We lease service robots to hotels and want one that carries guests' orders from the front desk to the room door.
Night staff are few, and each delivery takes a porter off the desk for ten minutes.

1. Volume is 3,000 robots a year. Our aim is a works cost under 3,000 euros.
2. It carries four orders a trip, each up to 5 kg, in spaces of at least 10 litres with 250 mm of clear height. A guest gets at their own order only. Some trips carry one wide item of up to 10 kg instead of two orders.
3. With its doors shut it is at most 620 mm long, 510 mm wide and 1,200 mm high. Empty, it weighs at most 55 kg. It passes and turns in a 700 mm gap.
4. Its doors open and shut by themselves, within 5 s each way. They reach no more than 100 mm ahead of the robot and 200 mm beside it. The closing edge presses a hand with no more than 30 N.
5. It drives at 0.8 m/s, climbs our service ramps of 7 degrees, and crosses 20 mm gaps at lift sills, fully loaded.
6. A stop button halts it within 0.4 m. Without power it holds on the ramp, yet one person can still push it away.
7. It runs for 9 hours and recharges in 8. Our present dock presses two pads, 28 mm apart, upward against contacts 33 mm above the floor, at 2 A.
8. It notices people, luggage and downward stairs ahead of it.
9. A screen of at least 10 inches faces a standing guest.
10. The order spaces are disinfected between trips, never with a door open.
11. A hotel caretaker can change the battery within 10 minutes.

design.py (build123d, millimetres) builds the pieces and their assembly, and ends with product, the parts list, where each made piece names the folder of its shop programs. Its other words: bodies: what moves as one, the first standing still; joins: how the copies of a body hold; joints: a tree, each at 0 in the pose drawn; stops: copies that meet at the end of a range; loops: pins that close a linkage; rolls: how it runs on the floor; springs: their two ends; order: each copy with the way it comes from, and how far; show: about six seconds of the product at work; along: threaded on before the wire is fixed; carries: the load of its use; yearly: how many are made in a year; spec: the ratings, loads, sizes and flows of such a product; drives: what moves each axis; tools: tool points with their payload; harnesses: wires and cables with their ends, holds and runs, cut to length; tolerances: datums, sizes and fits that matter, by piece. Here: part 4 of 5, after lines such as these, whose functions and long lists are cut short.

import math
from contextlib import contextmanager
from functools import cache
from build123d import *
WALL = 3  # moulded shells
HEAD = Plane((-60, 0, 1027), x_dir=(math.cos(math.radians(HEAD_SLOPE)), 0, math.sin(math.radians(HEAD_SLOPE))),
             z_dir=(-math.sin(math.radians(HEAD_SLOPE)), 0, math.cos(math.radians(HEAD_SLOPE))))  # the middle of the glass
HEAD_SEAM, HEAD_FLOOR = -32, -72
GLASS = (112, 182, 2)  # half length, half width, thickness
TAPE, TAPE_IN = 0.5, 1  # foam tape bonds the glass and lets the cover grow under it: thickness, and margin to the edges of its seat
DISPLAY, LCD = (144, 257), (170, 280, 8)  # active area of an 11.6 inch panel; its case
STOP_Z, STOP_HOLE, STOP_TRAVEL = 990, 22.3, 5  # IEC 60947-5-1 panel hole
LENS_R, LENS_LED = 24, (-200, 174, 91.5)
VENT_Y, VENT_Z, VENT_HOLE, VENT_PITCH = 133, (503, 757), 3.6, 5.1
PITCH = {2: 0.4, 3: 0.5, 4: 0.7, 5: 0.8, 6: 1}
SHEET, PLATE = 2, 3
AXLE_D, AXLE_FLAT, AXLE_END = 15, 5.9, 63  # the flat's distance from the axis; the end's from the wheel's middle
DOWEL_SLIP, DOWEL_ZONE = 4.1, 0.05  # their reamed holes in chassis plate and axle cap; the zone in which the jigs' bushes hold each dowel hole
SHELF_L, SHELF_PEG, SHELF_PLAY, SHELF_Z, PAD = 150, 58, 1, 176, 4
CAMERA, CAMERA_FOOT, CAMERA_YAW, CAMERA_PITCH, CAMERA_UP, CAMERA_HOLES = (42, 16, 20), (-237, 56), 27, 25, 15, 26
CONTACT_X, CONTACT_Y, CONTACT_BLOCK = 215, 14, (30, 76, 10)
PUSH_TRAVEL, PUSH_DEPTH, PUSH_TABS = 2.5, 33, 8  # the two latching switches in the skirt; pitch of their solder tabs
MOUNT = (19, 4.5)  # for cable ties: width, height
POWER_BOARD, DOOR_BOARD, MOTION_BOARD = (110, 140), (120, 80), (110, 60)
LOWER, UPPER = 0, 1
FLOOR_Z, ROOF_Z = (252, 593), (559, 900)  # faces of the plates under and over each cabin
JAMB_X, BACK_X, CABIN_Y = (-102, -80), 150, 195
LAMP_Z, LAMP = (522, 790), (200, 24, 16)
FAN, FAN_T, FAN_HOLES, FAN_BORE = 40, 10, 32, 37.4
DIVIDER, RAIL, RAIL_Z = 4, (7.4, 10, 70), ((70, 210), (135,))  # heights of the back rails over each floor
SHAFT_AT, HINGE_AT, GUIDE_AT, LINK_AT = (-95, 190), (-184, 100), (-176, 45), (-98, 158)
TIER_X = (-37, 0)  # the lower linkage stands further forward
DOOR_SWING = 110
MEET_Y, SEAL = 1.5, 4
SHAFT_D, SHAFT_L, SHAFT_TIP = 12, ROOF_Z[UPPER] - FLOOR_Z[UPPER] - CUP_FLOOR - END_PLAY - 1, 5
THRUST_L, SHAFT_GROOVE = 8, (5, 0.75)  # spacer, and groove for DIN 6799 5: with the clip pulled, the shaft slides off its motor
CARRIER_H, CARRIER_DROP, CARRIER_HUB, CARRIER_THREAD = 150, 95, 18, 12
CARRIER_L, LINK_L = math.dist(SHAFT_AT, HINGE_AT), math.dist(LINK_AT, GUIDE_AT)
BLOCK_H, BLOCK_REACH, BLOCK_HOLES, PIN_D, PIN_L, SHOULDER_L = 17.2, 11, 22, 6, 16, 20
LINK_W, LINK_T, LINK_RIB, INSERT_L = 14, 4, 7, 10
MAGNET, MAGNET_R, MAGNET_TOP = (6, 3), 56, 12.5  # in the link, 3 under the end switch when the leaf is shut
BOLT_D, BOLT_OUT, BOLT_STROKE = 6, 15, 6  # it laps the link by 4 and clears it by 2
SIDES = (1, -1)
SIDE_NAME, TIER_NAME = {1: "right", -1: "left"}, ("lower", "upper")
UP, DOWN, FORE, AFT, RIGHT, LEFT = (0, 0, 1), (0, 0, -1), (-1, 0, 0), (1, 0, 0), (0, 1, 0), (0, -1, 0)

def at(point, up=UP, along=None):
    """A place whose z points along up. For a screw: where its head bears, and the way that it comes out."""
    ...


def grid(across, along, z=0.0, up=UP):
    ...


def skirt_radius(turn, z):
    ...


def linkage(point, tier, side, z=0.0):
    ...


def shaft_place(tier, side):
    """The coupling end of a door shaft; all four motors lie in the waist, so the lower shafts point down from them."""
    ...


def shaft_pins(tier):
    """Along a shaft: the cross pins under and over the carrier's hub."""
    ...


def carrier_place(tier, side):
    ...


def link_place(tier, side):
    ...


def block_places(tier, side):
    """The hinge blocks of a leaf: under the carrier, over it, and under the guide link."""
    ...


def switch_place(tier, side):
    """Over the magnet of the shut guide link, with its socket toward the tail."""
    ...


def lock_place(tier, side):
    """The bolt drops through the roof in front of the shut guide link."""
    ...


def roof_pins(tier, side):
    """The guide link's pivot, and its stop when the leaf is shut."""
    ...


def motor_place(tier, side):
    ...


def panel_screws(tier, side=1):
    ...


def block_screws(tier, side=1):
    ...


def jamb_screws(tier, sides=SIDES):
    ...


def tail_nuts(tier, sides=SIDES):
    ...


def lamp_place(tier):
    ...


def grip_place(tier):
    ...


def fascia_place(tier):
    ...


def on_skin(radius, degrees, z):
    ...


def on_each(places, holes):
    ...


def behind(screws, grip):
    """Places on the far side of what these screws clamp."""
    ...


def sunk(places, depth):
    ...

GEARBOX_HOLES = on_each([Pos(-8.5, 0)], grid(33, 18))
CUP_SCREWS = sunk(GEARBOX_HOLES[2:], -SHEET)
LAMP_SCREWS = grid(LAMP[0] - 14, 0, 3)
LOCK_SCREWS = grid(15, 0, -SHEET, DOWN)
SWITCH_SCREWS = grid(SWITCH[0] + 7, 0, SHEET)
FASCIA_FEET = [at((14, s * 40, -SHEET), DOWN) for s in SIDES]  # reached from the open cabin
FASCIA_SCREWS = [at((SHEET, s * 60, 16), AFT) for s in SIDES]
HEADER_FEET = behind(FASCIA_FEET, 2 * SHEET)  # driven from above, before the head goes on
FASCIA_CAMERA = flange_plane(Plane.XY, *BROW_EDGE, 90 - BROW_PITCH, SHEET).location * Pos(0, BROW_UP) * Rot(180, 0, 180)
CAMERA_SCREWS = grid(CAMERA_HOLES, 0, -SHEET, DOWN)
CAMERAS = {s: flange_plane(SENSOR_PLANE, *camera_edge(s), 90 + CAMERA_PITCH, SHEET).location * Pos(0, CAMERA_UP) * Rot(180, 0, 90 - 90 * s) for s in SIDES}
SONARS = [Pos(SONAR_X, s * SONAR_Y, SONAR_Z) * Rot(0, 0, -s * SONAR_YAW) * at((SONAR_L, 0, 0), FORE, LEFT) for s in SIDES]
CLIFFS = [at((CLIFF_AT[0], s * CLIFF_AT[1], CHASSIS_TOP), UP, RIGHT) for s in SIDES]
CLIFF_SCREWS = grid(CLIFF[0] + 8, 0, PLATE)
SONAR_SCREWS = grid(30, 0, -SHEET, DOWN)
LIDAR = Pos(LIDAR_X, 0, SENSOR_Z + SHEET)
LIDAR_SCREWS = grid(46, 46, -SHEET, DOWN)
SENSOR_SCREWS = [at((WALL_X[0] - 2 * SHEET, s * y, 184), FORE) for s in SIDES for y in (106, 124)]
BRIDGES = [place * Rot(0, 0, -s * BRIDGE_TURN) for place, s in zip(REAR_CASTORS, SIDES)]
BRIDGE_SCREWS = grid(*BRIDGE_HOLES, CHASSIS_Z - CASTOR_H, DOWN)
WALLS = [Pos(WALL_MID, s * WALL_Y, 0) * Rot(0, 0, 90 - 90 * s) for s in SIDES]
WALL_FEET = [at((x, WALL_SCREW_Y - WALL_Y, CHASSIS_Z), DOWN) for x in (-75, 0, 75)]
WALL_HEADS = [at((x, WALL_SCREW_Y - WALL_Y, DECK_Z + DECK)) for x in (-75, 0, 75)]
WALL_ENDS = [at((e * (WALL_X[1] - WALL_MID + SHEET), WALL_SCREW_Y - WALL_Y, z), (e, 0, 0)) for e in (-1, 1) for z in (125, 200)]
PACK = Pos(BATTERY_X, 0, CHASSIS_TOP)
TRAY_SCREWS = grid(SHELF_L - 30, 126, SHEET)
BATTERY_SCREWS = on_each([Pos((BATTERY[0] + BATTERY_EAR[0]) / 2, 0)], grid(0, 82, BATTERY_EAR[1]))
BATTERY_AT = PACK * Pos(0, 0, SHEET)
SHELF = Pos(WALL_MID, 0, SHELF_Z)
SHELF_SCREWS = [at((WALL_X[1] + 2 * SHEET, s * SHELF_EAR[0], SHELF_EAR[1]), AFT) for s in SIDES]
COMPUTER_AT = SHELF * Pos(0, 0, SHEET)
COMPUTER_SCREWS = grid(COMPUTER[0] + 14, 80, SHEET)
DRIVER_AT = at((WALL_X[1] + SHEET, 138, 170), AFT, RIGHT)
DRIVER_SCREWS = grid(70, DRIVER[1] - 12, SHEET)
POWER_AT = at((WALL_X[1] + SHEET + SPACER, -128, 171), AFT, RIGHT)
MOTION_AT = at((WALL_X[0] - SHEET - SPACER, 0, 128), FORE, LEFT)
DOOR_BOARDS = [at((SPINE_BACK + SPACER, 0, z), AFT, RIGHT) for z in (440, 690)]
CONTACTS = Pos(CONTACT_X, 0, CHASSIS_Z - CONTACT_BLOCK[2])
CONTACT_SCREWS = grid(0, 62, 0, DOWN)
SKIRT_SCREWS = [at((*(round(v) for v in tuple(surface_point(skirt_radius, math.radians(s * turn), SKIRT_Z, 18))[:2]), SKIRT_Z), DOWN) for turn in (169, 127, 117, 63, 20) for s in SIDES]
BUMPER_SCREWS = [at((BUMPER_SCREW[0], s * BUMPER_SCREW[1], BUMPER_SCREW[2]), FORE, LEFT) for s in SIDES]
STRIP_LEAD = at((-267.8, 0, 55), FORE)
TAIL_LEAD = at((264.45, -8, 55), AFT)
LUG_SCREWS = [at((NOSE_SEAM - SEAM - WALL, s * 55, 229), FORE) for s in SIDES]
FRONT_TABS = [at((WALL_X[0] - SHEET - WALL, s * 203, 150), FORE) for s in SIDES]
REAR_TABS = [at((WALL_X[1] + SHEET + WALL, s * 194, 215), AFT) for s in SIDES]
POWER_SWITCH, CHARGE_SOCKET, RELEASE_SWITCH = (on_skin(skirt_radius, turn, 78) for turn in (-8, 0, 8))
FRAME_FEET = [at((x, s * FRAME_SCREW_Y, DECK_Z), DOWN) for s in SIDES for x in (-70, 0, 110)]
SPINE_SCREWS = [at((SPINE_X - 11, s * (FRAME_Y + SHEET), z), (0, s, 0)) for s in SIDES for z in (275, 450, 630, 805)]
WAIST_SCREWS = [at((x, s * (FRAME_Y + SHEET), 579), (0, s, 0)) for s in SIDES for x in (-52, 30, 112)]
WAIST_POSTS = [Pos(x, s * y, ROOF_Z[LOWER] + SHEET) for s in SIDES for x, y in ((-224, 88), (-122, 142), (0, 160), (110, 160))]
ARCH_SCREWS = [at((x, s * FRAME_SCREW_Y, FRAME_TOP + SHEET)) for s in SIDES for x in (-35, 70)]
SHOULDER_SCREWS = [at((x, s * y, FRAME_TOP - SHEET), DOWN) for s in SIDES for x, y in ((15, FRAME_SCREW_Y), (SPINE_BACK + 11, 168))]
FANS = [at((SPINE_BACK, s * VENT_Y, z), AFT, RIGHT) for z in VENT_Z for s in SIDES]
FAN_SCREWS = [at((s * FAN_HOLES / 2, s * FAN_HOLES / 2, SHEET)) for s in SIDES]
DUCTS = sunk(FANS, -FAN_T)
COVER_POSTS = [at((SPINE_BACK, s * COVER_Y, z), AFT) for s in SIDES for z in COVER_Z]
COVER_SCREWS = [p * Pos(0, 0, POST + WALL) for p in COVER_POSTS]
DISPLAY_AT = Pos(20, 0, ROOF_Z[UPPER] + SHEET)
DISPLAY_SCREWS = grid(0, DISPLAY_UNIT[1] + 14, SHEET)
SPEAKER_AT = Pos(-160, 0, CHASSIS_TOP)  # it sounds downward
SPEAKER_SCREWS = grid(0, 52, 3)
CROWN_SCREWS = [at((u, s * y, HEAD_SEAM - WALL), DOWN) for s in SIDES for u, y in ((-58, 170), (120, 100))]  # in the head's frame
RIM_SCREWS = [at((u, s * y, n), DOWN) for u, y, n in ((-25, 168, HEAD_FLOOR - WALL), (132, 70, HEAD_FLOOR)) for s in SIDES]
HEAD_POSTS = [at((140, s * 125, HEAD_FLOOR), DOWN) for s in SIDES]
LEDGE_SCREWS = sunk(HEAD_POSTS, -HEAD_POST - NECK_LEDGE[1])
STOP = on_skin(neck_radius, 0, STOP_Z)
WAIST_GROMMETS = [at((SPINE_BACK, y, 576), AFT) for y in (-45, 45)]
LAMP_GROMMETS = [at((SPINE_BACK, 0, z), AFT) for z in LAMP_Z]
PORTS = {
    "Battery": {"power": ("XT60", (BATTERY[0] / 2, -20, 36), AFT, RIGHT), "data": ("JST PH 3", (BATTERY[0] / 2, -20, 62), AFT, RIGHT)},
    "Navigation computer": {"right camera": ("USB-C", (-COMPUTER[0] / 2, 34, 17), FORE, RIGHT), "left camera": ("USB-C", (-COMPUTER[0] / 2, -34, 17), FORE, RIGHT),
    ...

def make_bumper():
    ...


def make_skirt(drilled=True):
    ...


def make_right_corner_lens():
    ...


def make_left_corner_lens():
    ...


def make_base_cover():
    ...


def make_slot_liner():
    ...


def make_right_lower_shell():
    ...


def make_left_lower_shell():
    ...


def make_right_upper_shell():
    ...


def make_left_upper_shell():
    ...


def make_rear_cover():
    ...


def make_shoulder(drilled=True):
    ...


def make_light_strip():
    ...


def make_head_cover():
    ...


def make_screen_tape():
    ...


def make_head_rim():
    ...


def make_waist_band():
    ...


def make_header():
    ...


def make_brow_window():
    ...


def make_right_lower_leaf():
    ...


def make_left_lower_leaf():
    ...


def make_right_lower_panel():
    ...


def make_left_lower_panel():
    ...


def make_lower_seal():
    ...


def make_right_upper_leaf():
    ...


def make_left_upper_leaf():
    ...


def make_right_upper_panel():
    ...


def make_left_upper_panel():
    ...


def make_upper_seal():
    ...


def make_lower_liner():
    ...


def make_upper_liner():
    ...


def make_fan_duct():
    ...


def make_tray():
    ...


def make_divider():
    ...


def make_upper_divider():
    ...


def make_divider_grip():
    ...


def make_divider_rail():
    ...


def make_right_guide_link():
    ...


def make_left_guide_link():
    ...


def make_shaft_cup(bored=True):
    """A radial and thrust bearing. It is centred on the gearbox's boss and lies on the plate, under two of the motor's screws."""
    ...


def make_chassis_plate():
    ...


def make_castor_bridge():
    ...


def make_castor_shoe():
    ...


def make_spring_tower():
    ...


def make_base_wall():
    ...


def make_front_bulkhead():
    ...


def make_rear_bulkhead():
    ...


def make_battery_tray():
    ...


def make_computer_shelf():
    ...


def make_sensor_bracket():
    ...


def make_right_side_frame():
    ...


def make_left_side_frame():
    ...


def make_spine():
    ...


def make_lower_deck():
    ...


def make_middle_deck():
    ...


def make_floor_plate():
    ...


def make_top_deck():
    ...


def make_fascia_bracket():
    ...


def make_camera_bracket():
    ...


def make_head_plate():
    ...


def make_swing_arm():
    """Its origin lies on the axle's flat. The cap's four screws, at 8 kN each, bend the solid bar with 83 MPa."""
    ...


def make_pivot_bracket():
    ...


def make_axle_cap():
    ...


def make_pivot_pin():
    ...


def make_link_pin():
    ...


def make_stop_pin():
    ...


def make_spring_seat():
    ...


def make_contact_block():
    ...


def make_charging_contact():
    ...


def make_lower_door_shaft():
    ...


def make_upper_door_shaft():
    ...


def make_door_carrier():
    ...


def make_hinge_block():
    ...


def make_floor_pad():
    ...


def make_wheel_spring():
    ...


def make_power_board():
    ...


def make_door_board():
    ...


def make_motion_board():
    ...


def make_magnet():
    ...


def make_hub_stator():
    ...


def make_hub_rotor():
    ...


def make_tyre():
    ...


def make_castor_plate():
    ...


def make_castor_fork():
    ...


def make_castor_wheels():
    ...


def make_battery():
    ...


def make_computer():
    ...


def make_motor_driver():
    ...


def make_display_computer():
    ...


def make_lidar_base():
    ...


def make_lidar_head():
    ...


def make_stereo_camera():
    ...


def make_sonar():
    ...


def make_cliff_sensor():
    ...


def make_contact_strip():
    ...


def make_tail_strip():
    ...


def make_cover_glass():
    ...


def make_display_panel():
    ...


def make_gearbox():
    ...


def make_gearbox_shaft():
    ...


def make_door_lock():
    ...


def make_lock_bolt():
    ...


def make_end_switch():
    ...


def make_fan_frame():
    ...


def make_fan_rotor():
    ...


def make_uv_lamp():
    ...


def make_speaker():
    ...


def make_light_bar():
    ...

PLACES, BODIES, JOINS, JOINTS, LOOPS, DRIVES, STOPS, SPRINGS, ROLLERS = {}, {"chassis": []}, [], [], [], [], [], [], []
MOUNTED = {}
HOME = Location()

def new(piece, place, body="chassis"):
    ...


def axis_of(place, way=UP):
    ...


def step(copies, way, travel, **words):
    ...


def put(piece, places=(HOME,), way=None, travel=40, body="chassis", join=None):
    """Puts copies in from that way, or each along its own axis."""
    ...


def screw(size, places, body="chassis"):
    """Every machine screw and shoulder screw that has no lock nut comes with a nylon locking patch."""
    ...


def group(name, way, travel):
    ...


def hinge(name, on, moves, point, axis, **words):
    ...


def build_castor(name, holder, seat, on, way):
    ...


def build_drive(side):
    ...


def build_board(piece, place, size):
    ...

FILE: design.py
def build_base():
    put("Chassis plate")
    with group("charging block", DOWN, 40):
        put("Contact block", [CONTACTS])
        put("Charging contact", on_each([CONTACTS], grid(0, 2 * CONTACT_Y)), DOWN)
        put("Nut M5", on_each([CONTACTS], grid(0, 2 * CONTACT_Y, CONTACT_BLOCK[2])))
        put("Nut M5", on_each([CONTACTS], grid(0, 2 * CONTACT_Y, CONTACT_BLOCK[2] + 5.5)))  # on the ring terminals
    screw("M4x16", on_each([CONTACTS], CONTACT_SCREWS))
    for side in SIDES:
        build_drive(side)
    for side, bridge in zip(SIDES, BRIDGES):
        build_castor(f"rear {SIDE_NAME[side]} castor", "Castor bridge", bridge, "chassis", UP)
    screw("M5x16", on_each(BRIDGES, BRIDGE_SCREWS))
    put("Lock nut M5", behind(on_each(BRIDGES, BRIDGE_SCREWS), 2 * PLATE), travel=12)
    put("Cliff sensor", CLIFFS)
    screw("M3x6", on_each(CLIFFS, CLIFF_SCREWS))
    put("Speaker", [SPEAKER_AT])
    screw("M3x6", on_each([SPEAKER_AT], SPEAKER_SCREWS))
    put("Battery tray", [PACK])
    screw("M4x8", on_each([PACK], TRAY_SCREWS))
    for place, side in zip(WALLS, SIDES):
        with group(f"{SIDE_NAME[side]} wall", UP, 200):
            put("Base wall", [place])
    screw("M4x8", on_each(WALLS, WALL_FEET))
    for plate in ("Front bulkhead", "Rear bulkhead"):
        with group(plate.lower(), UP, 200):
            put(plate)
    screw("M4x8", on_each(WALLS, WALL_ENDS))
    put("Motor driver", [DRIVER_AT])
    screw("M4x8", on_each([DRIVER_AT], DRIVER_SCREWS))
    build_board("Power board", POWER_AT, POWER_BOARD)
    build_board("Motion board", MOTION_AT, MOTION_BOARD)
    with group("computer", AFT, 260):
        put("Computer shelf", [SHELF])
        put("Navigation computer", [COMPUTER_AT])
        screw("M4x6", on_each([COMPUTER_AT], COMPUTER_SCREWS))
    screw("M4x8", SHELF_SCREWS)
    step([new("Battery", BATTERY_AT)], [[20, 0, 0], [0, 0, 15], [260, 0, 0]], None)
    screw("M4x12", on_each([BATTERY_AT], BATTERY_SCREWS))
    with group("front sensors", FORE, 150):
        put("Sensor bracket")
        put("Stereo camera", CAMERAS.values())
        put("Sonar", SONARS)
        screw("M3x6", [*on_each(CAMERAS.values(), CAMERA_SCREWS), *on_each(SONARS, SONAR_SCREWS)])
        step([new("Lidar base", LIDAR), new("Lidar head", LIDAR)], UP, 60)
        screw("M3x6", on_each([LIDAR], LIDAR_SCREWS))
    screw("M4x8", SENSOR_SCREWS)
    put("Slot liner", travel=60)


def build_frame():
    with group("cabin frame", UP, 60):
        put("Lower deck")
        put("Shaft bush", [Pos(linkage(SHAFT_AT, LOWER, s, FLOOR_Z[LOWER])) for s in SIDES], join=("Lower deck-1", "press"))
        for piece in ("Right side frame", "Left side frame"):
            with group(piece.lower(), UP, 40):
                put(piece)
        screw("M4x10", FRAME_FEET)
        with group("spine", AFT, 40):
            put("Spine")
        screw("M4x6", SPINE_SCREWS)
        put("Large grommet", WAIST_GROMMETS, travel=10)
        put("Small grommet", LAMP_GROMMETS, travel=10)
    screw("M4x10", on_each(WALLS, WALL_HEADS))
    for k, place in enumerate(FANS):
        name = f"{TIER_NAME[k // 2]} {SIDE_NAME[SIDES[k % 2]]} fan"
        parts = step([new("Fan frame", place), new("Fan rotor", place, name)], AFT, 30)
        hinge(name, "chassis", name, place.position, AFT)
        DRIVES.append({"joint": name, "by": parts, "rated": 0.0005, "peak": 0.001, "speed": 36000})
    put("Fan duct", DUCTS)
    screw("M3x10", on_each(DUCTS, FAN_SCREWS))
    for place in DOOR_BOARDS:
        build_board("Door board", place, DOOR_BOARD)
    put("Cover standoff", COVER_POSTS, travel=12)


def door(tier, side):
    return f"{TIER_NAME[tier]} {SIDE_NAME[side]}"


def build_leaf(tier, side):
    body, piece = f"{door(tier, side)} leaf", f"{SIDE_NAME[side].capitalize()} {TIER_NAME[tier]}"
    with group(body, FORE, 180):
        [skin] = put(f"{piece} leaf", body=body)
        put(f"{piece} panel", way=AFT, travel=150, body=body)
        screw("2.9x9.5", panel_screws(tier, side), body)
        if side > 0:
            put(f"{TIER_NAME[tier].capitalize()} seal", [Pos(0, MEET_Y - SEAL / 2)], LEFT, body=body, join=(skin, "glue"))
        for place, bush in zip(block_places(tier, side), (Pos(0, 0, BLOCK_H), Rot(180, 0, 0), Pos(0, 0, BLOCK_H))):
            [block] = put("Hinge block", [place], AFT, body=body)
            put("Hinge bush", [place * bush], travel=12, body=body, join=(block, "press"))
        screw("2.9x9.5", block_screws(tier, side), body)


def build_door(tier, side):
    """A leaf with its whole linkage is built on the bench and lowered into the cabin."""
    carrier, link, leaf_body = (f"{door(tier, side)} {part}" for part in ("carrier", "link", "leaf"))
    place, blade, root = shaft_place(tier, side), carrier_place(tier, side), link_place(tier, side)
    tip = root * Pos(LINK_L, 0)
    with group(f"{door(tier, side)} door", UP, 350):
        [shaft] = put(f"{TIER_NAME[tier].capitalize()} door shaft", [place], body=carrier)
        with group(carrier, UP, 270):
            [hub] = put("Door carrier", [blade], body=carrier)
            rings = put("Slip ring", [blade * Rot(180, 0, 0), blade * Pos(0, 0, CARRIER_H)], travel=10, body=carrier, join=(hub, "press"))
        JOINS.extend([slip, shaft, "press"] for slip in rings)  # they hold while the motor stalls, and slip at 2.4 N m when a leaf is forced
        put("Spring pin", [place * at((0, 0, z), AFT) for z in shaft_pins(tier)], body=carrier, join=(shaft, "press"))
        put("E-clip 5", [place * Pos(0, 0, SHAFT_L - THRUST_L - 0.7)], axis_of(place, FORE), 12, carrier)
        [spacer] = put("Thrust spacer", [place * Pos(0, 0, SHAFT_L - THRUST_L)], travel=16, body=carrier)
        build_leaf(tier, side)
        put("Shoulder screw", [blade * at((CARRIER_L, 0, 0), DOWN), blade * Pos(CARRIER_L, 0, CARRIER_H)], travel=30, body=carrier)
        with group(link, UP, 30):
            [bar] = put(f"{SIDE_NAME[side].capitalize()} guide link", [root], body=link)
            put("Threaded insert", [tip * Pos(0, 0, INSERT_L)], travel=12, body=link, join=(bar, "press"))
            put("Magnet", [root * Pos(MAGNET_R, 0, MAGNET_TOP - MAGNET[1])], travel=8, body=link, join=(bar, "glue"))
        put("Shoulder screw", [tip * Rot(180, 0, 0)], travel=30, body=link)
        put("Link pin", roof_pins(tier, side)[:1], UP, 22)
        put("E-clip 5", [root * Pos(0, 0, -0.7)], axis_of(root, FORE), 12)
    STOPS.append({"joint": f"{door(tier, side)} door", "at": DOOR_SWING, "between": [bar, spacer if tier else f"Shaft cup-{SIDES.index(side) + 1}"]})
    hinge(f"{door(tier, side)} door", "chassis", carrier, place.position, (0, 0, -side), range=[0, DOOR_SWING], after={f"{door(tier, side)} bolt": BOLT_STROKE})
    hinge(link, "chassis", link, root.position, (0, 0, -side))
    hinge(leaf_body, carrier, leaf_body, (blade * Pos(CARRIER_L, 0, CARRIER_H)).position, (0, 0, side))
    LOOPS.append({"between": [leaf_body, link], "at": list(tip.position), "axis": list(UP)})


def build_cabin(tier, plate):
    name = f"{TIER_NAME[tier].capitalize()} liner"
    put("Floor pad", [Pos(-32, y, FLOOR_Z[tier]) for y in (-125, 0, 125)], join=(plate, "glue"))
    put(name, way=UP if tier else FORE, travel=330)
    screw("M4x12", jamb_screws(tier))
    put("UV lamp", [lamp_place(tier)])
    screw("M4x12", on_each([lamp_place(tier)], LAMP_SCREWS))
    put("Divider rail", [at((BACK_X, 0, FLOOR_Z[tier] + z), UP, RIGHT) for z in RAIL_Z[tier]], FORE, join=(f"{name}-1", "glue"))
    with group(f"{TIER_NAME[tier]} divider", FORE, 420):
        if tier:
            put("Tray", [Pos(0, 0, FLOOR_Z[tier] + PAD + WALL)], join=(f"{name}-1", "rests"))
        [sheet] = put("Upper divider" if tier else "Divider", travel=60, join=("Tray-1" if tier else f"{name}-1", "rests"))
        put("Divider grip", [grip_place(tier)], FORE, join=(sheet, "glue"))
    for side in SIDES:
        build_door(tier, side)


def build_door_motors(tier):
    for side in SIDES:
        place = motor_place(tier, side)
        output = at(place.position, axis_of(place), axis_of(shaft_place(tier, side), AFT))
        parts = step([new("Door motor", place), new("Door motor shaft", output, f"{door(tier, side)} carrier")], axis_of(place, DOWN), 40)
        DRIVES.append({"joint": f"{door(tier, side)} door", "by": parts, "rated": 1.5, "peak": 1.5, "speed": 36})  # the worm locks itself; the door board limits its current, and to 0.5 N m while the shaft closes from 30 to 2 degrees
        cup = place * Pos(0, 0, SHEET)
        put("Shaft cup", [cup], travel=20)
        screw("M3x8", on_each([cup], CUP_SCREWS))
        screw("M3x6", on_each([cup], GEARBOX_HOLES[:2]))


def build_roof(tier, deck):
    """Stops, end switches and locks go onto the plate over a cabin while it lies on the bench."""
    put("Divider rail", [at((TIER_X[tier] - 140, 0, ROOF_Z[tier]), AFT, LEFT)], DOWN, join=(deck, "glue"))
    for side in SIDES:
        link, pin = f"{SIDE_NAME[side].capitalize()} guide link-{tier + 1}", roof_pins(tier, side)[1:]
        STOPS.append({"joint": f"{door(tier, side)} door", "at": 0, "between": [link, *put("Stop pin", pin, travel=14)]})
        put("Flange nut M5", behind(pin, SHEET), travel=12)
        put("End switch", [switch_place(tier, side)])
        screw("M2x4", on_each([switch_place(tier, side)], SWITCH_SCREWS))
        place, bolt = lock_place(tier, side), f"{door(tier, side)} bolt"
        parts = step([new("Door lock", place), new("Lock bolt", place, bolt)], UP, 40)
        JOINTS.append({"name": bolt, "type": "slide", "on": "chassis", "moves": bolt, "at": list(place.position), "axis": list(UP), "range": [0, BOLT_STROKE]})
        DRIVES.append({"joint": bolt, "by": parts, "rated": 1, "peak": 3, "speed": 100})
        screw("M3x6", on_each([place], LOCK_SCREWS))


def build_fascia(tier, piece):
    place = fascia_place(tier)
    with group(piece.lower(), [[15, 0, 19], [5, 0, 11], [0, 0, 60]] if tier else [[0, 0, 90]], None):
        put("Camera bracket" if tier else "Fascia bracket", [place])
        if tier:
            put("Stereo camera", [place * FASCIA_CAMERA])
            screw("M3x6", on_each([place * FASCIA_CAMERA], CAMERA_SCREWS))
        put(piece, way=FORE, travel=150)
        screw("3.5x16", on_each([place], FASCIA_SCREWS))
        if tier:
            put("Brow window", way=FORE, join=("Header-1", "glue"))
    screw("M4x6" if tier else "M4x8", on_each([place], HEADER_FEET if tier else FASCIA_FEET))


def fasten_links(tier):
    """With the roof on: the nuts of the guide links' pins, each against a key in its stud."""
    put("Flange nut M5", behind([roof_pins(tier, side)[0] for side in SIDES], SHEET), travel=12)


def build_waist():
    with group("waist", UP, 300):
        put("Middle deck")
        put("Waist standoff", WAIST_POSTS)
        screw("M4x8", [p * at((0, 0, -SHEET), DOWN) for p in WAIST_POSTS])
        build_door_motors(LOWER)
        build_roof(LOWER, "Middle deck-1")
        build_fascia(LOWER, "Waist band")
    fasten_links(LOWER)
    with group("upper floor", UP, 260):
        put("Floor plate")
        build_door_motors(UPPER)
    screw("M4x8", [Pos(p.position.X, p.position.Y, FLOOR_Z[UPPER]) for p in WAIST_POSTS])
    screw("M4x8", WAIST_SCREWS)


def build_top():
    with group("top", [[0, 0, 11], [25, 0, 25], [0, 0, 100]], None):
        put("Top deck")
        put("Shaft bush", [at(linkage(SHAFT_AT, UPPER, s, ROOF_Z[UPPER]), DOWN) for s in SIDES], join=("Top deck-1", "press"))
        build_roof(UPPER, "Top deck-1")
        put("Display computer", [DISPLAY_AT])
        screw("M4x6", on_each([DISPLAY_AT], DISPLAY_SCREWS))
    screw("M4x8", ARCH_SCREWS)
    fasten_links(UPPER)
    build_fascia(UPPER, "Header")


def build_head():
    frame = [HEAD.location]
    with group("shoulder and head", UP, 200):
        put("Shoulder")
        put("Threaded insert", sunk(SHOULDER_SCREWS, SHEET), travel=12, join=("Shoulder-1", "press"))
        stop, button = step([new("Stop button body", STOP), new("Stop button head", STOP, "stop button")], axis_of(STOP), 40)
        put("Stop button nut", [STOP * at((0, 0, -WALL), DOWN)], travel=20)
        put("Stop button contacts", [STOP], axis_of(STOP, DOWN), 20)
        put("Light strip", frame, UP, join=("Shoulder-1", "glue"))
        with group("head", tuple(HEAD.z_dir), 60):
            put("Head cover", frame)
            [tape] = put("Screen tape", [HEAD.location * Pos(0, 0, -GLASS[2] - TAPE)], travel=30, join=("Head cover-1", "glue"))
            glass, _ = step([new("Cover glass", HEAD.location), new("Display panel", HEAD.location)], tuple(HEAD.z_dir), 30)
            JOINS.append([glass, tape, "glue"])
            put("Head rim", frame, tuple(-HEAD.z_dir), 60)
            screw("3.5x16", on_each(frame, CROWN_SCREWS))
            with group("head plate", tuple(-HEAD.z_dir), 40):
                put("Head plate", frame)
                put("Head standoff", on_each(frame, HEAD_POSTS))
                screw("M4x10", on_each(frame, behind(HEAD_POSTS, PLATE)))
            screw("3.5x16", on_each(frame, RIM_SCREWS[2:]))
            put("Light bar", [HEAD.location * at((150, 0, HEAD_FLOOR), DOWN, AFT)], join=("Head plate-1", "glue"))
        screw("3.5x16", on_each(frame, RIM_SCREWS[:2]))
        screw("M4x12", on_each(frame, LEDGE_SCREWS))
    for side in SIDES:
        screw("M5x10", [place for place in SHOULDER_SCREWS if side * place.position.Y > 0])
    JOINTS.append({"name": "stop button", "type": "slide", "on": "chassis", "moves": "stop button", "at": list(STOP.position), "axis": axis_of(STOP, DOWN),
                   "range": [0, STOP_TRAVEL], "holds_by": [button, stop]})


def build_covers():
    for tier in (LOWER, UPPER):
        for side in SIDES:
            put(f"{SIDE_NAME[side].capitalize()} {TIER_NAME[tier]} shell", way=(0, side, 0), travel=80, join=(f"{TIER_NAME[tier].capitalize()} liner-1", "snap"))
        put("Lock nut M4", tail_nuts(tier), travel=9)
    screw("M4x8", [*FRONT_TABS, *REAR_TABS])
    put("Base cover", way=FORE, travel=160)
    screw("M4x35", LUG_SCREWS)
    with group("bumper", [[0, 0, -1], [-160, 0, 0]], None):
        put("Bumper")
        put("Contact strip", way=FORE, travel=150, join=("Bumper-1", "glue"))
        for side in SIDES:
            [lens] = put(f"{SIDE_NAME[side].capitalize()} corner lens", join=("Bumper-1", "glue"))
            put("Corner lamp", [at((LENS_LED[0], side * (LENS_LED[1] - 1), LENS_LED[2]), (0, side, 0), AFT)], (0, -side, 0), 15, join=(lens, "glue"))
    screw("3.5x16", BUMPER_SCREWS)
    put("Skirt", way=DOWN, travel=120)
    screw("M4x10", SKIRT_SCREWS)
    put("Tail strip", way=AFT, travel=150, join=("Skirt-1", "glue"))
    switches = {"Power switch": POWER_SWITCH, "Release switch": RELEASE_SWITCH}
    for piece, place in switches.items():
        name = piece.lower()
        barrel, button = step([new(piece, place), new(f"{piece} button", place, name)], axis_of(place), 45)
        JOINTS.append({"name": name, "type": "slide", "on": "chassis", "moves": name, "at": list(place.position), "axis": axis_of(place, DOWN),
                       "range": [0, PUSH_TRAVEL], "holds_by": [button, barrel]})
    put("Charge socket", [CHARGE_SOCKET])
    for piece, place in {**switches, "Charge socket": CHARGE_SOCKET}.items():
        step([new(f"{piece} nut", place * at((0, 0, -WALL), DOWN))], [[PUSH_DEPTH * c for c in axis_of(place, DOWN)], [0, 0, 60], [80, 0, 0]], None)
    put("Rear cover", way=AFT, travel=100)
    screw("M4x10", COVER_SCREWS)


build_base()
build_frame()
build_cabin(LOWER, "Lower deck-1")
build_waist()
build_cabin(UPPER, "Floor plate-1")
build_top()
build_head()
build_covers()

# ---------------------------------------------------------------- wiring
# +48V         battery, 48 V 15 Ah, fused at 12 A on the power board; charged from the dock's contacts or the socket, 2 A, behind diodes
# DRIVE        +48V behind the inrush relay and the DC relay, 8.3 A at full power: the motor driver, and from it both hub motors with their brakes, Hall sensors and encoders
# +12V_NAV     1.6 A from the first 5 A converter: navigation computer (lidar and two cameras by USB, speaker), motion board (sonars, cliff sensors, contact strip, corner lamps)
# +12V_HEAD    1.4 A from the same: display computer (screen, brow camera, light bar) and the relays' coils
# +12V_DOORS   2 A from the second converter, behind the door relay: both door boards, each with two door motors (limited to 0.36 A) and their encoders, two locks,
#              two end switches, two fans and a lamp; one cabin opens at a time. The lamp's current runs through a contact of both bolts and both end switches of its cabin.
# RELEASE      the battery ahead of the main fuse, fused at 1 A, behind the release switch: with DRIVE off it lifts both brakes, 0.35 A, and the robot can be pushed.
#              The converters shut off at 41 V, which leaves a flat battery an hour of this.
# The stop button's first contact opens the driver's stop input, which brakes within 0.6 s: at 1.4 m/s2 from 0.8 m/s on the level, and at 0.5 m/s2 from the 0.3 m/s
# to which the inertial sensor holds the robot on a ramp. Its second breaks the coils of the door relay and the DC relay: doors, locks and
# lamps are dead at once, and a capacitor holds the DC relay for 0.7 s. Without DRIVE, springs apply the wheels' brakes: 4.5 N m each, of which a 7 degree ramp takes 3.4.
# The power board senses dock, charger, stop button and release switch, and opens the inrush relay while the charger is plugged in or if the DC relay has stuck.
# It also opens the driver's stop input when the tail's contact strip is pressed.
# The robot doesn't set off with the release switch in. The battery reports its charge, current and temperature.
# The robot creeps at 0.3 m/s over floor that the brow camera has not seen: it then stops within 50 mm of where a cliff sensor loses the floor.
# The bolts are sprung shut; if a door board fails, 12 V on its harness's plug, behind the rear cover, frees them, and the leaves pull open by hand.
# A CAN bus joins computer, driver, battery and boards.
HARNESSES = []


def place_of(copy):
    piece, count = copy.rsplit("-", 1)
    return PLACES[piece][int(count) - 1]


def spot(copy, point):
    return [round(c, 2) for c in (place_of(copy) * Pos(point)).position]


def end(copy, by, point, out, row, **words):
    """A wire's end on a unit, given in the unit's own frame."""
    return {"on": copy, "by": by, "at": spot(copy, point), "out": axis_of(place_of(copy), out), "row": axis_of(place_of(copy), row), **words}


def port(unit, name, count=1):
    return end(f"{unit}-{count}", *PORTS[unit][name])


def header(board, ref, count=1):
    return {"board": f"{board} board-{count}", "ref": ref, "keyed": "by a label; like plugs on one board have like pins"}


def tie(mount, bundle):
    copy = MOUNTED[mount]
    return {"tie": copy, "at": spot(copy, (0, 0, MOUNT[1] + bundle / 2)), "along": axis_of(place_of(copy), AFT)}


def fork(point, along):
    return {"at": list(point), "along": list(along)}


def wires(a, b, size, amps, *cores, first=(1, 1)):
    """cores: net and colour, on following pins."""
    return [[core.split()[0], f"{a}.{first[0] + k}", f"{b}.{first[1] + k}", f"{size} {core.split()[1]}", amps] for k, core in enumerate(cores)]


def bus(a, b, rail, amps):
    return [*wires(a, b, "AWG22", amps, f"{rail} red", "GND black"), *wires(a, b, "AWG26", 0.05, "CANH yellow", "CANL green", first=(3, 3))]


def harness(name, after, ends, runs, cores=(), holds=None, cables=()):
    HARNESSES.append({"name": name, "after": after, "ends": ends, "holds": holds or {}, "runs": runs, "wires": list(cores), "cables": list(cables)})


def covered(cover, *via):
    return {"via": list(via), "cover": cover}


def dressed(*via):
    return {"via": list(via), "dressed": True}


def usb(name, after, unit, host, amps, *via, holds=None):
    harness(name, after, {"unit": unit, "host": host}, [["unit", *via, "host"]], holds=holds, cables=[{"kind": "USB cable", "d": 3, "from": "unit", "to": "host", "amps": amps}])


def wire_base():
    harness("Battery", "Charge socket nut-1", {"pack": port("Battery", "power"), "board": header("Power", "J1")}, [["pack", 145, [168, -22, 92], [190, -52, 110], [184, -86, 120], "board"]],
            wires("pack", "board", "AWG16 silicone", 10, "GND black", "BAT red"))
    harness("Battery gauge", "Battery-1", {"pack": port("Battery", "data"), "board": header("Power", "J10")}, [covered("twisted", "pack", 125, [156, -28, 118], [170, -62, 142], "board")],
            wires("pack", "board", "AWG26", 0.05, "CANH yellow", "CANL green", "GND black"))
    harness("Driver", "@computer", {"feed": header("Power", "J2"), "control": header("Power", "J9"), "power": port("Motor driver", "power"), "bus": port("Motor driver", "bus")},
            [["feed", 54, "y"], ["control", 45, "y"], covered("braid", "y", 130, [168, -46, 218], [142, -8, 230], "tie", 46, "z"), ["z", 45, "power"], ["z", 35, "bus"]],
            [*wires("feed", "power", "AWG16 silicone", 8.3, "GND black", "DRIVE red"), *wires("control", "bus", "AWG26", 0.05, "CANH yellow", "CANL green", "STOP white"),
             *wires("control", "bus", "AWG26", 0.35, "GND black", "RELEASE orange", first=(4, 4))],
            {"y": fork((176, -68, 184), (0, 0.4, 0.9)), "tie": tie("driver", 6), "z": fork((150, 56, 210), (0.4, 0.6, -0.7))})
    harness("Computer", "@computer", {"board": header("Power", "J6"), "unit": port("Navigation computer", "bus")},
            [covered("twisted", "board", 145, [158, -72, 198], [148, -38, 198], [110, -20, 195], "unit")], bus("board", "unit", "+12V_NAV", 1.6))
    harness("Speaker", "@computer", {"unit": end("Speaker-1", "lead", (-8, 14, 16), UP, RIGHT), "host": port("Navigation computer", "speaker")},
            [covered("sleeve", "unit", 200, [-156, 22, 120], [-134, 25, 176], [-100, 23, 188], "host")], wires("unit", "host", "AWG26", 0.5, "SPEAKER+ red", "SPEAKER- black"))
    leads = {1: [145, [6, 94, 86], [32, 70, 98], [62, 63, 108], "right hub", 135, [150, 62, 116], [195, 62, 146]],
             -1: [115, [-8, -96, 80], [-34, -90, 66], [-58, -102, 58], "left hub", 130, [-110, -84, 58], [-124, -45, 58], "crossing",  # round the battery's nose, clear of its way out
                  120, [-122, 42, 59], [-98, 63, 68], "wall front", 160, "wall rear", 145, [130, 62, 96], [190, 60, 116]]}
    for side, z in ((1, 156), (-1, 123)):
        name, stator = SIDE_NAME[side], f"Hub stator-{SIDES.index(side) + 1}"
        harness(f"{name.capitalize()} hub motor", "Motor driver-1",
                {"hub": end(stator, "lead", (0, 0, -AXLE_END), DOWN, RIGHT, pitch=0.8), **{use: port("Motor driver", f"{name} {use}") for use in ("phases", "halls", "encoder", "brake")}},
                [covered("braid", "hub", *leads[side], "y"),
                 ["y", 40, "phases"], ["y", 65, [203, 112, z], "halls"], ["y", 85, [205, 128, z], "encoder"], ["y", 100, [208, 140, z], "brake"]],
                [*wires("hub", "phases", "AWG18 silicone", 6, "U yellow", "V green", "W blue"),
                 *wires("hub", "halls", "AWG28", 0.02, "HALL_5V red", "HA yellow", "HB green", "HC blue", "HEAT white", "HALL_0V black", first=(4, 1)),
                 *wires("hub", "encoder", "AWG28", 0.05, "ENC_5V red", "A orange", "B grey", "ENC_0V black", first=(10, 1)),
                 *wires("hub", "brake", "AWG28", 0.3, "BRAKE+ brown", "BRAKE- white", first=(14, 1))],
                {**{hold: tie(hold, 6.5) for hold in leads[side] if isinstance(hold, str)}, "y": fork((210, 78, z), RIGHT)})
    harness("Charge and switch", "Charge socket nut-1",
            {"dock": header("Power", "J3"), "charger": header("Power", "J4"), "key": header("Power", "J5"),
             **{pole: end(f"Nut M5-{k}", "ring M5", (0, 0, 4.7), AFT, UP) for k, pole in ((1, "plus"), (2, "minus"))},
             "socket": end("Charge socket-1", "solder", (0, 0, -18), DOWN, AFT, pitch=5),
             "strip": end("Tail strip-1", "lead", tuple(TAIL_LEAD.position), FORE, RIGHT),
             **{use.lower(): end(f"{use} switch-1", "solder", (0, 0, -PUSH_DEPTH), DOWN, AFT, pitch=PUSH_TABS) for use in ("Power", "Release")}},
            [["dock", 38, "y"], ["charger", 40, "y"], ["key", 50, "y"], covered("braid", "y", 150, [215, -125, 104], [240, -88, 70], "floor", 21, "z"),
             ["z", 28, "plus"], ["z", 37, "strip"], ["z", 65, [246, 0, 56], "minus"], ["z", 65, [230, -16, 68], [228, -4, 77], "socket"],
             ["z", 75, [226, -18, 68], [212, -26, 76], "power"], ["z", 105, [226, -6, 66], [210, 20, 74], "release"]],
            [*wires("dock", "plus", "AWG20", 2, "DOCK red"), *wires("dock", "minus", "AWG20", 2, "GND black", first=(2, 1)),
             *wires("charger", "socket", "AWG22", 2, "CHARGER red", "GND black"), *wires("key", "power", "AWG26", 0.01, "KEY white", "ENABLE grey"),
             *wires("key", "release", "AWG26", 0.35, "RESERVE red", "RELEASE orange", first=(3, 1)),
             *wires("key", "strip", "AWG26", 0.01, "TAIL yellow", "GND black", first=(5, 1))],
            {"y": fork((180, -148, 116), AFT), "floor": tie("charge", 5.3), "z": fork((244, -32, 57), RIGHT)})


def wire_nose():
    after = "@front sensors"
    usb("Lidar", after, port("Lidar base", "data"), port("Navigation computer", "lidar"), 0.4, 85)
    harness("Motion board", after, {"board": header("Motion", "J1"), "unit": port("Navigation computer", "motion")},
            [covered("twisted", "board", 140, [-140, -14, 162], [-130, -13, 188], [-100, -12, 195], "unit")], bus("board", "unit", "+12V_NAV", 0.2))
    for k, side in enumerate(SIDES, 1):
        name = SIDE_NAME[side]
        usb(f"{name.capitalize()} camera", after, end(f"Stereo camera-{k}", "lead", (CAMERA[0] / 2, 0, 8), AFT, UP), port("Navigation computer", f"{name} camera"), 0.3,
            75, [-212, side * 94, 189], "bracket", 125, [-130, side * 50, 186], [-95, side * 35, 195], holds={"bracket": tie(f"{name} camera", 3)})
        harness(f"{name.capitalize()} sonar", after, {"unit": end(f"Sonar-{k}", "lead", (side * 23, 0, 7), (side, 0, 0), RIGHT), "board": header("Motion", f"J{k + 1}")},
                [covered("sleeve", "unit", 140, [-230, side * 62, 149], [-180, side * 55, 135], [-145, side * 47, 128], "board")],
                wires("unit", "board", "AWG26", 0.02, "+5V red", f"{name[0].upper()}_TRIG yellow", f"{name[0].upper()}_ECHO white", "GND black"))
        harness(f"{name.capitalize()} cliff sensor", "Motion board-1", {"unit": port("Cliff sensor", "data", k), "board": header("Motion", f"J{k + 4}")},
                [covered("sleeve", "unit", 110, [-244, side * 78, 86], [-236, side * 50, 66], "floor", 110, [-170, side * 40, 76], [-148, side * 42, 108], "board")],
                wires("unit", "board", "AWG26", 0.02, "+3V3 red", f"{name[0].upper()}_CLIFF white", "GND black"), {"floor": tie(f"{name} cliff", 3)})

def wire_bumper():
    """The bumper is wired on the bench. Its tail is long enough to be plugged into the chassis's lead with the bumper 100 off."""
    def inline(way, other):
        return {"on": "Chassis plate-1", "by": "JST SM 6", "at": [-226, -12, 58], "out": list(way), "row": list(RIGHT), "mates": f"{other}.plug"}

    def taped(degrees, z):
        place = on_skin(skirt_radius, degrees, z) * Pos(0, 0, -WALL - 1.5)
        return {"by": "tape", "on": "Bumper-1", "at": [round(c, 2) for c in place.position], "along": axis_of(place, FORE if degrees > 0 else AFT)}
    pairs = {"strip": ("STRIP white", "GND black"), "right": ("R_LAMP red", "LAMPS blue"), "left": ("L_LAMP red", "LAMPS blue")}
    harness("Bumper lead", "Motion board-1", {"board": header("Motion", "J4"), "plug": inline(AFT, "Bumper")},
            [covered("sleeve", "board", 100, [-145, -4, 102], [-172, -10, 82], "floor", 23, "plug")],
            wires("board", "plug", "AWG26", 0.02, *(core for pair in pairs.values() for core in pair)), {"floor": tie("bumper", 3.5)})
    harness("Bumper", "Corner lamp-2", {"plug": {**inline(FORE, "Bumper lead"), "after": "@bumper", "fitted_in_place": True}, "strip": end("Contact strip-1", "lead", tuple(STRIP_LEAD.position), AFT, RIGHT),
                                        **{SIDE_NAME[s]: end(f"Corner lamp-{k}", "solder", (0, 0, -4), DOWN, AFT, pitch=2.5) for k, s in enumerate(SIDES, 1)}},
            [covered("sleeve", "plug", 175, [-248, -22, 72], [-234, -26, 100], [-226, -8, 128], [-252, 0, 122], "wall", 15, "y"), ["y", 34, [-252, 4, 60], "strip"],
             *(["y", 55, f"{SIDE_NAME[s]} near", 105, [-256, s * 72, 62], [-251, s * 108, 70], f"{SIDE_NAME[s]} far", 60, [-212, s * 158, 88], SIDE_NAME[s]] for s in SIDES)],
            [wire for k, (name, pair) in enumerate(pairs.items()) for wire in wires("plug", name, "AWG26", 0.02, *pair, first=(2 * k + 1, 1))],
            {"wall": tie("bumper wall", 3.5), "y": fork((-258, 0, 72), DOWN),
             **{f"{SIDE_NAME[s]} {name}": taped(s * turn, z) for s in SIDES for name, turn, z in (("near", 170, 62), ("far", 150, 76))}})


def switch_branches(tier):
    """Ends, runs and wires from the ties over a cabin to its two end switches and its two locks."""
    ends, runs, cores = {"switches": header("Door", "J4", tier + 1)}, [], []
    for k, (side, feed, on) in enumerate(((1, "+12V_DOORS", "LAMP_LINK"), (-1, "LAMP_LINK", "LAMP_FEED"))):
        name, net, count = SIDE_NAME[side], SIDE_NAME[side][0].upper(), 2 * tier + k + 1
        ends |= {f"{name} switch": port("End switch", "contacts", count), f"{name} lock": port("Door lock", "bolt", count)}
        runs += [[f"{name} tie", (70, 55)[tier], f"{name} switch"], [f"{name} tie", (60, 65)[tier], f"{name} lock"]]
        cores += wires("switches", f"{name} switch", "AWG26", 0.01, f"{net}_SHUT white", "GND black", first=(8 * k + 1, 1))
        cores += wires("switches", f"{name} lock", "AWG26", 0.25, f"{feed} orange", first=(8 * k + 3, 5))
        cores += wires(f"{name} lock", f"{name} switch", "AWG26", 0.25, f"{net}_BOLTED brown", first=(6, 3))
        cores += wires("switches", f"{name} switch", "AWG26", 0.25, f"{on} violet", first=(8 * k + 4, 4))
        cores += wires("switches", f"{name} lock", "AWG26", 0.25, "+12V_DOORS red", f"{net}_LOCK blue", f"{net}_LOCKED grey", "GND black", first=(8 * k + 5, 1))
    return ends, runs, cores


def motor_branches(tier):
    ends, cores = {"motors": header("Door", "J3", tier + 1)}, []
    for k, side in enumerate(SIDES):
        name, net, pin = SIDE_NAME[side], SIDE_NAME[side][0].upper(), 7 - 6 * k
        ends[name] = {**port("Door motor", "drive", 2 * tier + k + 1), "keyed": "by a label"}
        cores += wires("motors", name, "AWG26", 0.36, f"{net}_A red", f"{net}_B white", first=(pin, 1))
        cores += wires("motors", name, "AWG28", 0.01, "+3V3 blue", f"{net}_HALL1 yellow", f"{net}_HALL2 green", "GND black", first=(pin + 2, 3))
    return ends, cores


def wire_cabins():
    (switches, runs, signals), (motors, feeds) = switch_branches(LOWER), motor_branches(LOWER)
    harness("Lower doors", "@waist", {**switches, **motors},
            [["motors", 45, "y"], ["switches", 80, [196, 50, 450], "y"], covered("braid", "y", 65, "spine", 110, [170, 45, 566], [154, 45, 576], "in", 140, "on", 90, "z"), *runs,
             *(["z", 60, f"{SIDE_NAME[s]} tie", 160, [-142, s * 95, 580], [-175, s * 116, 580], [-203, s * 122, 576], SIDE_NAME[s]] for s in SIDES)], [*signals, *feeds],
            {"y": fork((196, 42, 495), UP), "spine": tie("spine low", 8), "in": tie("waist right", 8), "on": tie("waist front", 8), "z": fork((-112, 0, 568), FORE),
             **{f"{SIDE_NAME[s]} tie": tie(f"lower {SIDE_NAME[s]}", 5) for s in SIDES}})
    motors, feeds = motor_branches(UPPER)
    harness("Upper door motors", "@waist", motors,
            [covered("braid", "motors", 130, [190, 22, 700], [178, -5, 655], "spine", 125, [170, -36, 586], [154, -45, 576], "in", 150, "y"),
             *(["y", 175, [-90, s * 20, 580], [-108, s * 55, 581], [-95, s * 95, 579], SIDE_NAME[s]] for s in SIDES)], feeds, {"spine": tie("spine middle", 4), "in": tie("waist left", 4), "y": tie("waist middle", 4)})
    switches, runs, signals = switch_branches(UPPER)
    harness("Upper door switches", "@header", switches,
            [covered("braid", "switches", 145, [186, 58, 692], [168, 76, 730], "spine", 165, [158, 84, 840], [122, 98, 902], "deck", 110, "on"), ["on", 65, "right tie"],
             covered("sleeve", "on", 120, [-52, 72, 905], "across", 95, [-56, -55, 905], "left tie"), *runs], signals,
            {"spine": tie("spine right", 5), "deck": tie("top rear", 5), "on": tie("top right", 5), "across": tie("top middle", 4),
             **{f"{SIDE_NAME[s]} tie": tie(f"upper {SIDE_NAME[s]}", 4) for s in SIDES}})
    for tier, board in enumerate(DOOR_BOARDS):
        name, z = TIER_NAME[tier].capitalize(), board.position.Z
        harness(f"{name} lamp", f"UV lamp-{tier + 1}", {"unit": end(f"UV lamp-{tier + 1}", "lead", (0, 0, 0), DOWN, AFT), "board": header("Door", "J7", tier + 1)},
                [["unit", 90 + 15 * tier, [174, 0, LAMP_Z[tier] - 6], [186, 0, z + 42], "board"]], wires("unit", "board", "AWG24", 0.25, "LAMP_FEED red", "LAMP black"))
        for k, side in enumerate(SIDES):
            fan = f"Fan frame-{2 * tier + k + 1}"
            harness(f"{name} {SIDE_NAME[side]} fan", f"Door board-{tier + 1}", {"unit": end(fan, "lead", (-side * FAN / 2, 0, 8), (-side, 0, 0), RIGHT), "board": header("Door", f"J{5 + k}", tier + 1)},
                    [["unit", 100, [174, side * 96, VENT_Z[tier] - 6], [188, side * 66, z + 30], "board"]], wires("unit", "board", "AWG24", 0.08, "+12V_DOORS red", "FAN black"))


def wire_head():
    harness("Trunk", "@top",
            {"doors": header("Power", "J7"), "head": header("Power", "J8"), "computer": port("Navigation computer", "network"), "lower in": header("Door", "J1"),
             "lower on": header("Door", "J2"), "upper in": header("Door", "J1", 2), "display": port("Display computer", "power"), "network": port("Display computer", "network"),
             "stop": end("Stop button contacts-1", "ferrule", (0, -18, -38), LEFT, AFT, pitch=7)},
            [["doors", 55, [166, -98, 221], "y"], ["head", 70, [168, -116, 221], "y"], ["computer", 185, [115, 5, 203], [138, -35, 214], [168, -70, 222], "y"],
             covered("ties", "y", 56, "t0", 88, "t1", 98, "t2", 148, "t3", 148, "t4", 120, [162, -74, 830], "z"),
             covered("twisted", "t1", 85, [176, -76, 408], [190, -58, 416], "lower in"), covered("twisted", "lower on", 85, [190, -58, 438], [176, -76, 446], "t2"),
             covered("twisted", "t3", 95, [176, -76, 658], [190, -58, 666], "upper in"),
             ["z", 110, [105, -28, 911], "display"], ["z", 140, [112, 10, 910], "network"], ["z", 170, [140, -62, 915], [150, -30, 912], [138, -2, 925], "stop"]],
            [*bus("doors", "lower in", "+12V_DOORS", 2), *bus("lower on", "upper in", "+12V_DOORS", 1.7), *wires("head", "display", "AWG22", 1.3, "+12V_HEAD red", "GND black"),
             *wires("head", "stop", "AWG24", 0.12, "+12V_HEAD orange", "COIL brown", "STOP white", "GND black", first=(3, 1))],
            {"y": fork((174, -88, 244), UP), **{f"t{k}": tie(f"trunk {k}", 8) for k in range(5)}, "z": fork((146, -55, 872), (-0.4, 0.3, 0.87))},
            [{"kind": "2x2x0.08 twisted-pair cable", "d": 3.4, "from": "computer", "to": "network",
              "cores": [[net, str(pin), str(pin), colour, 0.02] for pin, (net, colour) in enumerate((("TX+", "orange"), ("TX-", "white"), ("RX+", "green"), ("RX-", "grey")), 1)]}])
    usb("Header camera", "@header", end("Stereo camera-3", "lead", (CAMERA[0] / 2, 0, 8), AFT, UP), port("Display computer", "camera"), 0.3, 155, [-158, -42, 938], [-130, -48, 933], [-80, -40, 914])
    usb("Screen", "@header", end("Display panel-1", "lead", (40, 0, -GLASS[2] - LCD[2]), DOWN, RIGHT), port("Display computer", "screen"), 1, 175, [-6, -22, 1008], [10, -52, 990], [20, -22, 968])
    harness("Light bar", "@header", {"unit": end("Light bar-1", "lead", (0, -55, 2), LEFT, AFT), "host": port("Display computer", "light")},
            [covered("sleeve", "unit", 220, [100, 85, 1015], [90, 115, 965], [100, 60, 918], "host")], wires("unit", "host", "AWG26", 0.2, "LIGHT_5V red", "LIGHT_DATA green", "LIGHT_0V black"))


wire_base()
wire_nose()
wire_bumper()
wire_cabins()
wire_head()

# ---------------------------------------------------------------- the product
WHITE, PALE, DARK = "#eeeeec paint", "#e6e6e4 plastic", "#26272a plastic"


def copies(name, piece):
    return [place * piece for place in PLACES[name]]


def made(material, finish, *names):
    return {name: {"folder": name.lower().replace(" ", "_"), "material": material, "finish": finish} for name in names}


def bought(name, material, finish, grams, *threads, **words):
    return {"bought": name, "material": material, "finish": finish, "grams": grams, **({"threads": list(threads)} if threads else {}), **words}


def thread(d, start, end, male=False, pitch=None, place=HOME):
    return {"male": male, "d": d, "pitch": pitch or PITCH[d], "from": [*tuple(place.position)[:2], start], "to": [*tuple(place.position)[:2], end]}


def tapped(d, depth, places):
    return [thread(d, 0, depth, place=place) for place in places]


def dowelled(seat, places, z):
    """The tolerances of a piece's dowel holes, from the face on which it seats."""
    return {"general": "ISO 2768-mK", "datums": [list(seat)], "features": [{"at": [*tuple(p.position)[:2], z], "size": "H7", "position": DOWEL_ZONE} for p in places]}


def delivery(tier):
    """A cabin unlocks, opens, shuts and locks."""
    return [{"move": {f"{door(tier, side)} {part}": to for side in SIDES}, "seconds": seconds}
            for part, to, seconds in (("bolt", BOLT_STROKE, 0.1), ("door", DOOR_SWING, 3.1), ("door", 0, 3.1), ("bolt", 0, 0.1))]


HUB_MOTOR = "hub servo motor 6.5 inch, 48 V 200 W, 5 N m, with spring-applied brake 24 V 4.5 N m, Hall sensors, 1024-line encoder and solid tyre"
CASTOR = "twin-wheel castor 65, plate 42 x 42, holes 5 on 32 x 32, 50 kg"
DOOR_MOTOR = "JGY-370 self-locking worm geared motor, 12 V 4 W, 6 rpm, 1.5 N m, with Hall encoder and socket"
DOOR_LOCK = "solenoid bolt lock 12 V 3 W, bolt 6 mm, stroke 6, sprung out, with 2 NO bolt contacts, 30 V 0.5 A, and socket"
END_SWITCH = "sealed magnetic reed door sensor, 2 NO contacts, 30 V 0.5 A, with socket"
CABIN_FAN = "brushless fan motor 4010 with frame and impeller, 12 V 1 W, 11 m3/h"
SCANNER = "2D lidar 270 degrees, 25 m, USB, 5 V 2 W"
SCREEN = "touchscreen 11.6 inch 1080p with cover glass, USB-C, 5 V 5 W"
STOP_BUTTON = "emergency stop button 22 mm, 40 mm low head, twist release, 2 NC"
PUSH_SWITCH = "panel push button switch 16 mm, mechanically latching, flush, gold contacts, 60 V DC 1 A, with nut"
INLET = "DC barrel socket, panel 5.5 x 2.5, M12, 60 V 3 A, with nut"

if __name__ == "__main__":
    assembly = Compound(children=[
        *copies("Chassis plate", make_chassis_plate()),  # Chassis plate
        *copies("Castor bridge", make_castor_bridge()),  # Castor bridge
        *copies("Castor shoe", make_castor_shoe()),  # Castor shoe
        *copies("Spring tower", make_spring_tower()),  # Spring tower
        *copies("Base wall", make_base_wall()),  # Base wall
        *copies("Front bulkhead", make_front_bulkhead()),  # Front bulkhead
        *copies("Rear bulkhead", make_rear_bulkhead()),  # Rear bulkhead
        *copies("Battery tray", make_battery_tray()),  # Battery tray
        *copies("Computer shelf", make_computer_shelf()),  # Computer shelf
        *copies("Sensor bracket", make_sensor_bracket()),  # Sensor bracket
        *copies("Fascia bracket", make_fascia_bracket()),  # Fascia bracket
        *copies("Camera bracket", make_camera_bracket()),  # Camera bracket
        *copies("Middle deck", make_middle_deck()),  # Middle deck
        *copies("Floor plate", make_floor_plate()),  # Floor plate
        *copies("Top deck", make_top_deck()),  # Top deck
        *copies("Right side frame", make_right_side_frame()),  # Right side frame
        *copies("Left side frame", make_left_side_frame()),  # Left side frame
        *copies("Spine", make_spine()),  # Spine
        *copies("Lower deck", make_lower_deck()),  # Lower deck
        *copies("Head plate", make_head_plate()),  # Head plate
        *copies("Pivot bracket", make_pivot_bracket()),  # Pivot bracket
        *copies("Swing arm", make_swing_arm()),  # Swing arm
        *copies("Axle cap", make_axle_cap()),  # Axle cap
        *copies("Door carrier", make_door_carrier()),  # Door carrier
        *copies("Hinge block", make_hinge_block()),  # Hinge block
        *copies("Pivot pin", make_pivot_pin()),  # Pivot pin
        *copies("Link pin", make_link_pin()),  # Link pin
        *copies("Stop pin", make_stop_pin()),  # Stop pin
        *copies("Lower door shaft", make_lower_door_shaft()),  # Lower door shaft
        *copies("Upper door shaft", make_upper_door_shaft()),  # Upper door shaft
        *copies("Spring seat", make_spring_seat()),  # Spring seat
        *copies("Contact block", make_contact_block()),  # Contact block
        *copies("Charging contact", make_charging_contact()),  # Charging contact
        *copies("Wheel spring", make_wheel_spring()),  # Wheel spring
        *copies("Floor pad", make_floor_pad()),  # Floor pad
        *copies("Screen tape", make_screen_tape()),  # Screen tape
        *copies("Lower seal", make_lower_seal()),  # Lower seal
        *copies("Upper seal", make_upper_seal()),  # Upper seal
        *copies("Base cover", make_base_cover()),  # Base cover
        *copies("Right lower shell", make_right_lower_shell()),  # Right lower shell
        *copies("Left lower shell", make_left_lower_shell()),  # Left lower shell
        *copies("Right upper shell", make_right_upper_shell()),  # Right upper shell
        *copies("Left upper shell", make_left_upper_shell()),  # Left upper shell
        *copies("Rear cover", make_rear_cover()),  # Rear cover
        *copies("Shoulder", make_shoulder()),  # Shoulder
        *copies("Right lower leaf", make_right_lower_leaf()),  # Right lower leaf
        *copies("Left lower leaf", make_left_lower_leaf()),  # Left lower leaf
        *copies("Right upper leaf", make_right_upper_leaf()),  # Right upper leaf
        *copies("Left upper leaf", make_left_upper_leaf()),  # Left upper leaf
        *copies("Head cover", make_head_cover()),  # Head cover
        *copies("Head rim", make_head_rim()),  # Head rim
        *copies("Bumper", make_bumper()),  # Bumper
        *copies("Skirt", make_skirt()),  # Skirt
        *copies("Waist band", make_waist_band()),  # Waist band
        *copies("Slot liner", make_slot_liner()),  # Slot liner
        *copies("Header", make_header()),  # Header
        *copies("Right lower panel", make_right_lower_panel()),  # Right lower panel
        *copies("Left lower panel", make_left_lower_panel()),  # Left lower panel
        *copies("Right upper panel", make_right_upper_panel()),  # Right upper panel
        *copies("Left upper panel", make_left_upper_panel()),  # Left upper panel
        *copies("Lower liner", make_lower_liner()),  # Lower liner
        *copies("Upper liner", make_upper_liner()),  # Upper liner
        *copies("Divider", make_divider()),  # Divider
        *copies("Upper divider", make_upper_divider()),  # Upper divider
        *copies("Divider grip", make_divider_grip()),  # Divider grip
        *copies("Tray", make_tray()),  # Tray
        *copies("Fan duct", make_fan_duct()),  # Fan duct
        *copies("Divider rail", make_divider_rail()),  # Divider rail
        *copies("Right guide link", make_right_guide_link()),  # Right guide link
        *copies("Left guide link", make_left_guide_link()),  # Left guide link
        *copies("Shaft cup", make_shaft_cup()),  # Shaft cup
        *copies("Right corner lens", make_right_corner_lens()),  # Right corner lens
        *copies("Left corner lens", make_left_corner_lens()),  # Left corner lens
        *copies("Light strip", make_light_strip()),  # Light strip
        *copies("Brow window", make_brow_window()),  # Brow window
        *copies("Power board", make_power_board()),  # Power board
        *copies("Door board", make_door_board()),  # Door board
        *copies("Motion board", make_motion_board()),  # Motion board
        *copies("Hub stator", make_hub_stator()),  # Hub stator
        *copies("Hub rotor", make_hub_rotor()),  # Hub rotor
        *copies("Tyre", make_tyre()),  # Tyre
        *copies("Castor plate", make_castor_plate()),  # Castor plate
        *copies("Castor fork", make_castor_fork()),  # Castor fork
        *copies("Castor wheels", make_castor_wheels()),  # Castor wheels
        *copies("Battery", make_battery()),  # Battery
        *copies("Navigation computer", make_computer()),  # Navigation computer
        *copies("Motor driver", make_motor_driver()),  # Motor driver
        *copies("Display computer", make_display_computer()),  # Display computer
        *copies("Lidar base", make_lidar_base()),  # Lidar base
        *copies("Lidar head", make_lidar_head()),  # Lidar head
        *copies("Stereo camera", make_stereo_camera()),  # Stereo camera
        *copies("Sonar", make_sonar()),  # Sonar
        *copies("Cliff sensor", make_cliff_sensor()),  # Cliff sensor
        *copies("Contact strip", make_contact_strip()),  # Contact strip
        *copies("Tail strip", make_tail_strip()),  # Tail strip
        *copies("Cover glass", make_cover_glass()),  # Cover glass
        *copies("Display panel", make_display_panel()),  # Display panel
        *copies("Door motor", make_gearbox()),  # Door motor
        *copies("Door motor shaft", make_gearbox_shaft()),  # Door motor shaft
        *copies("Door lock", make_door_lock()),  # Door lock
        *copies("Lock bolt", make_lock_bolt()),  # Lock bolt
        *copies("End switch", make_end_switch()),  # End switch
        *copies("Magnet", make_magnet()),  # Magnet
        *copies("Fan frame", make_fan_frame()),  # Fan frame
        *copies("Fan rotor", make_fan_rotor()),  # Fan rotor
        *copies("UV lamp", make_uv_lamp()),  # UV lamp
        *copies("Speaker", make_speaker()),  # Speaker
        *copies("Light bar", make_light_bar()),  # Light bar
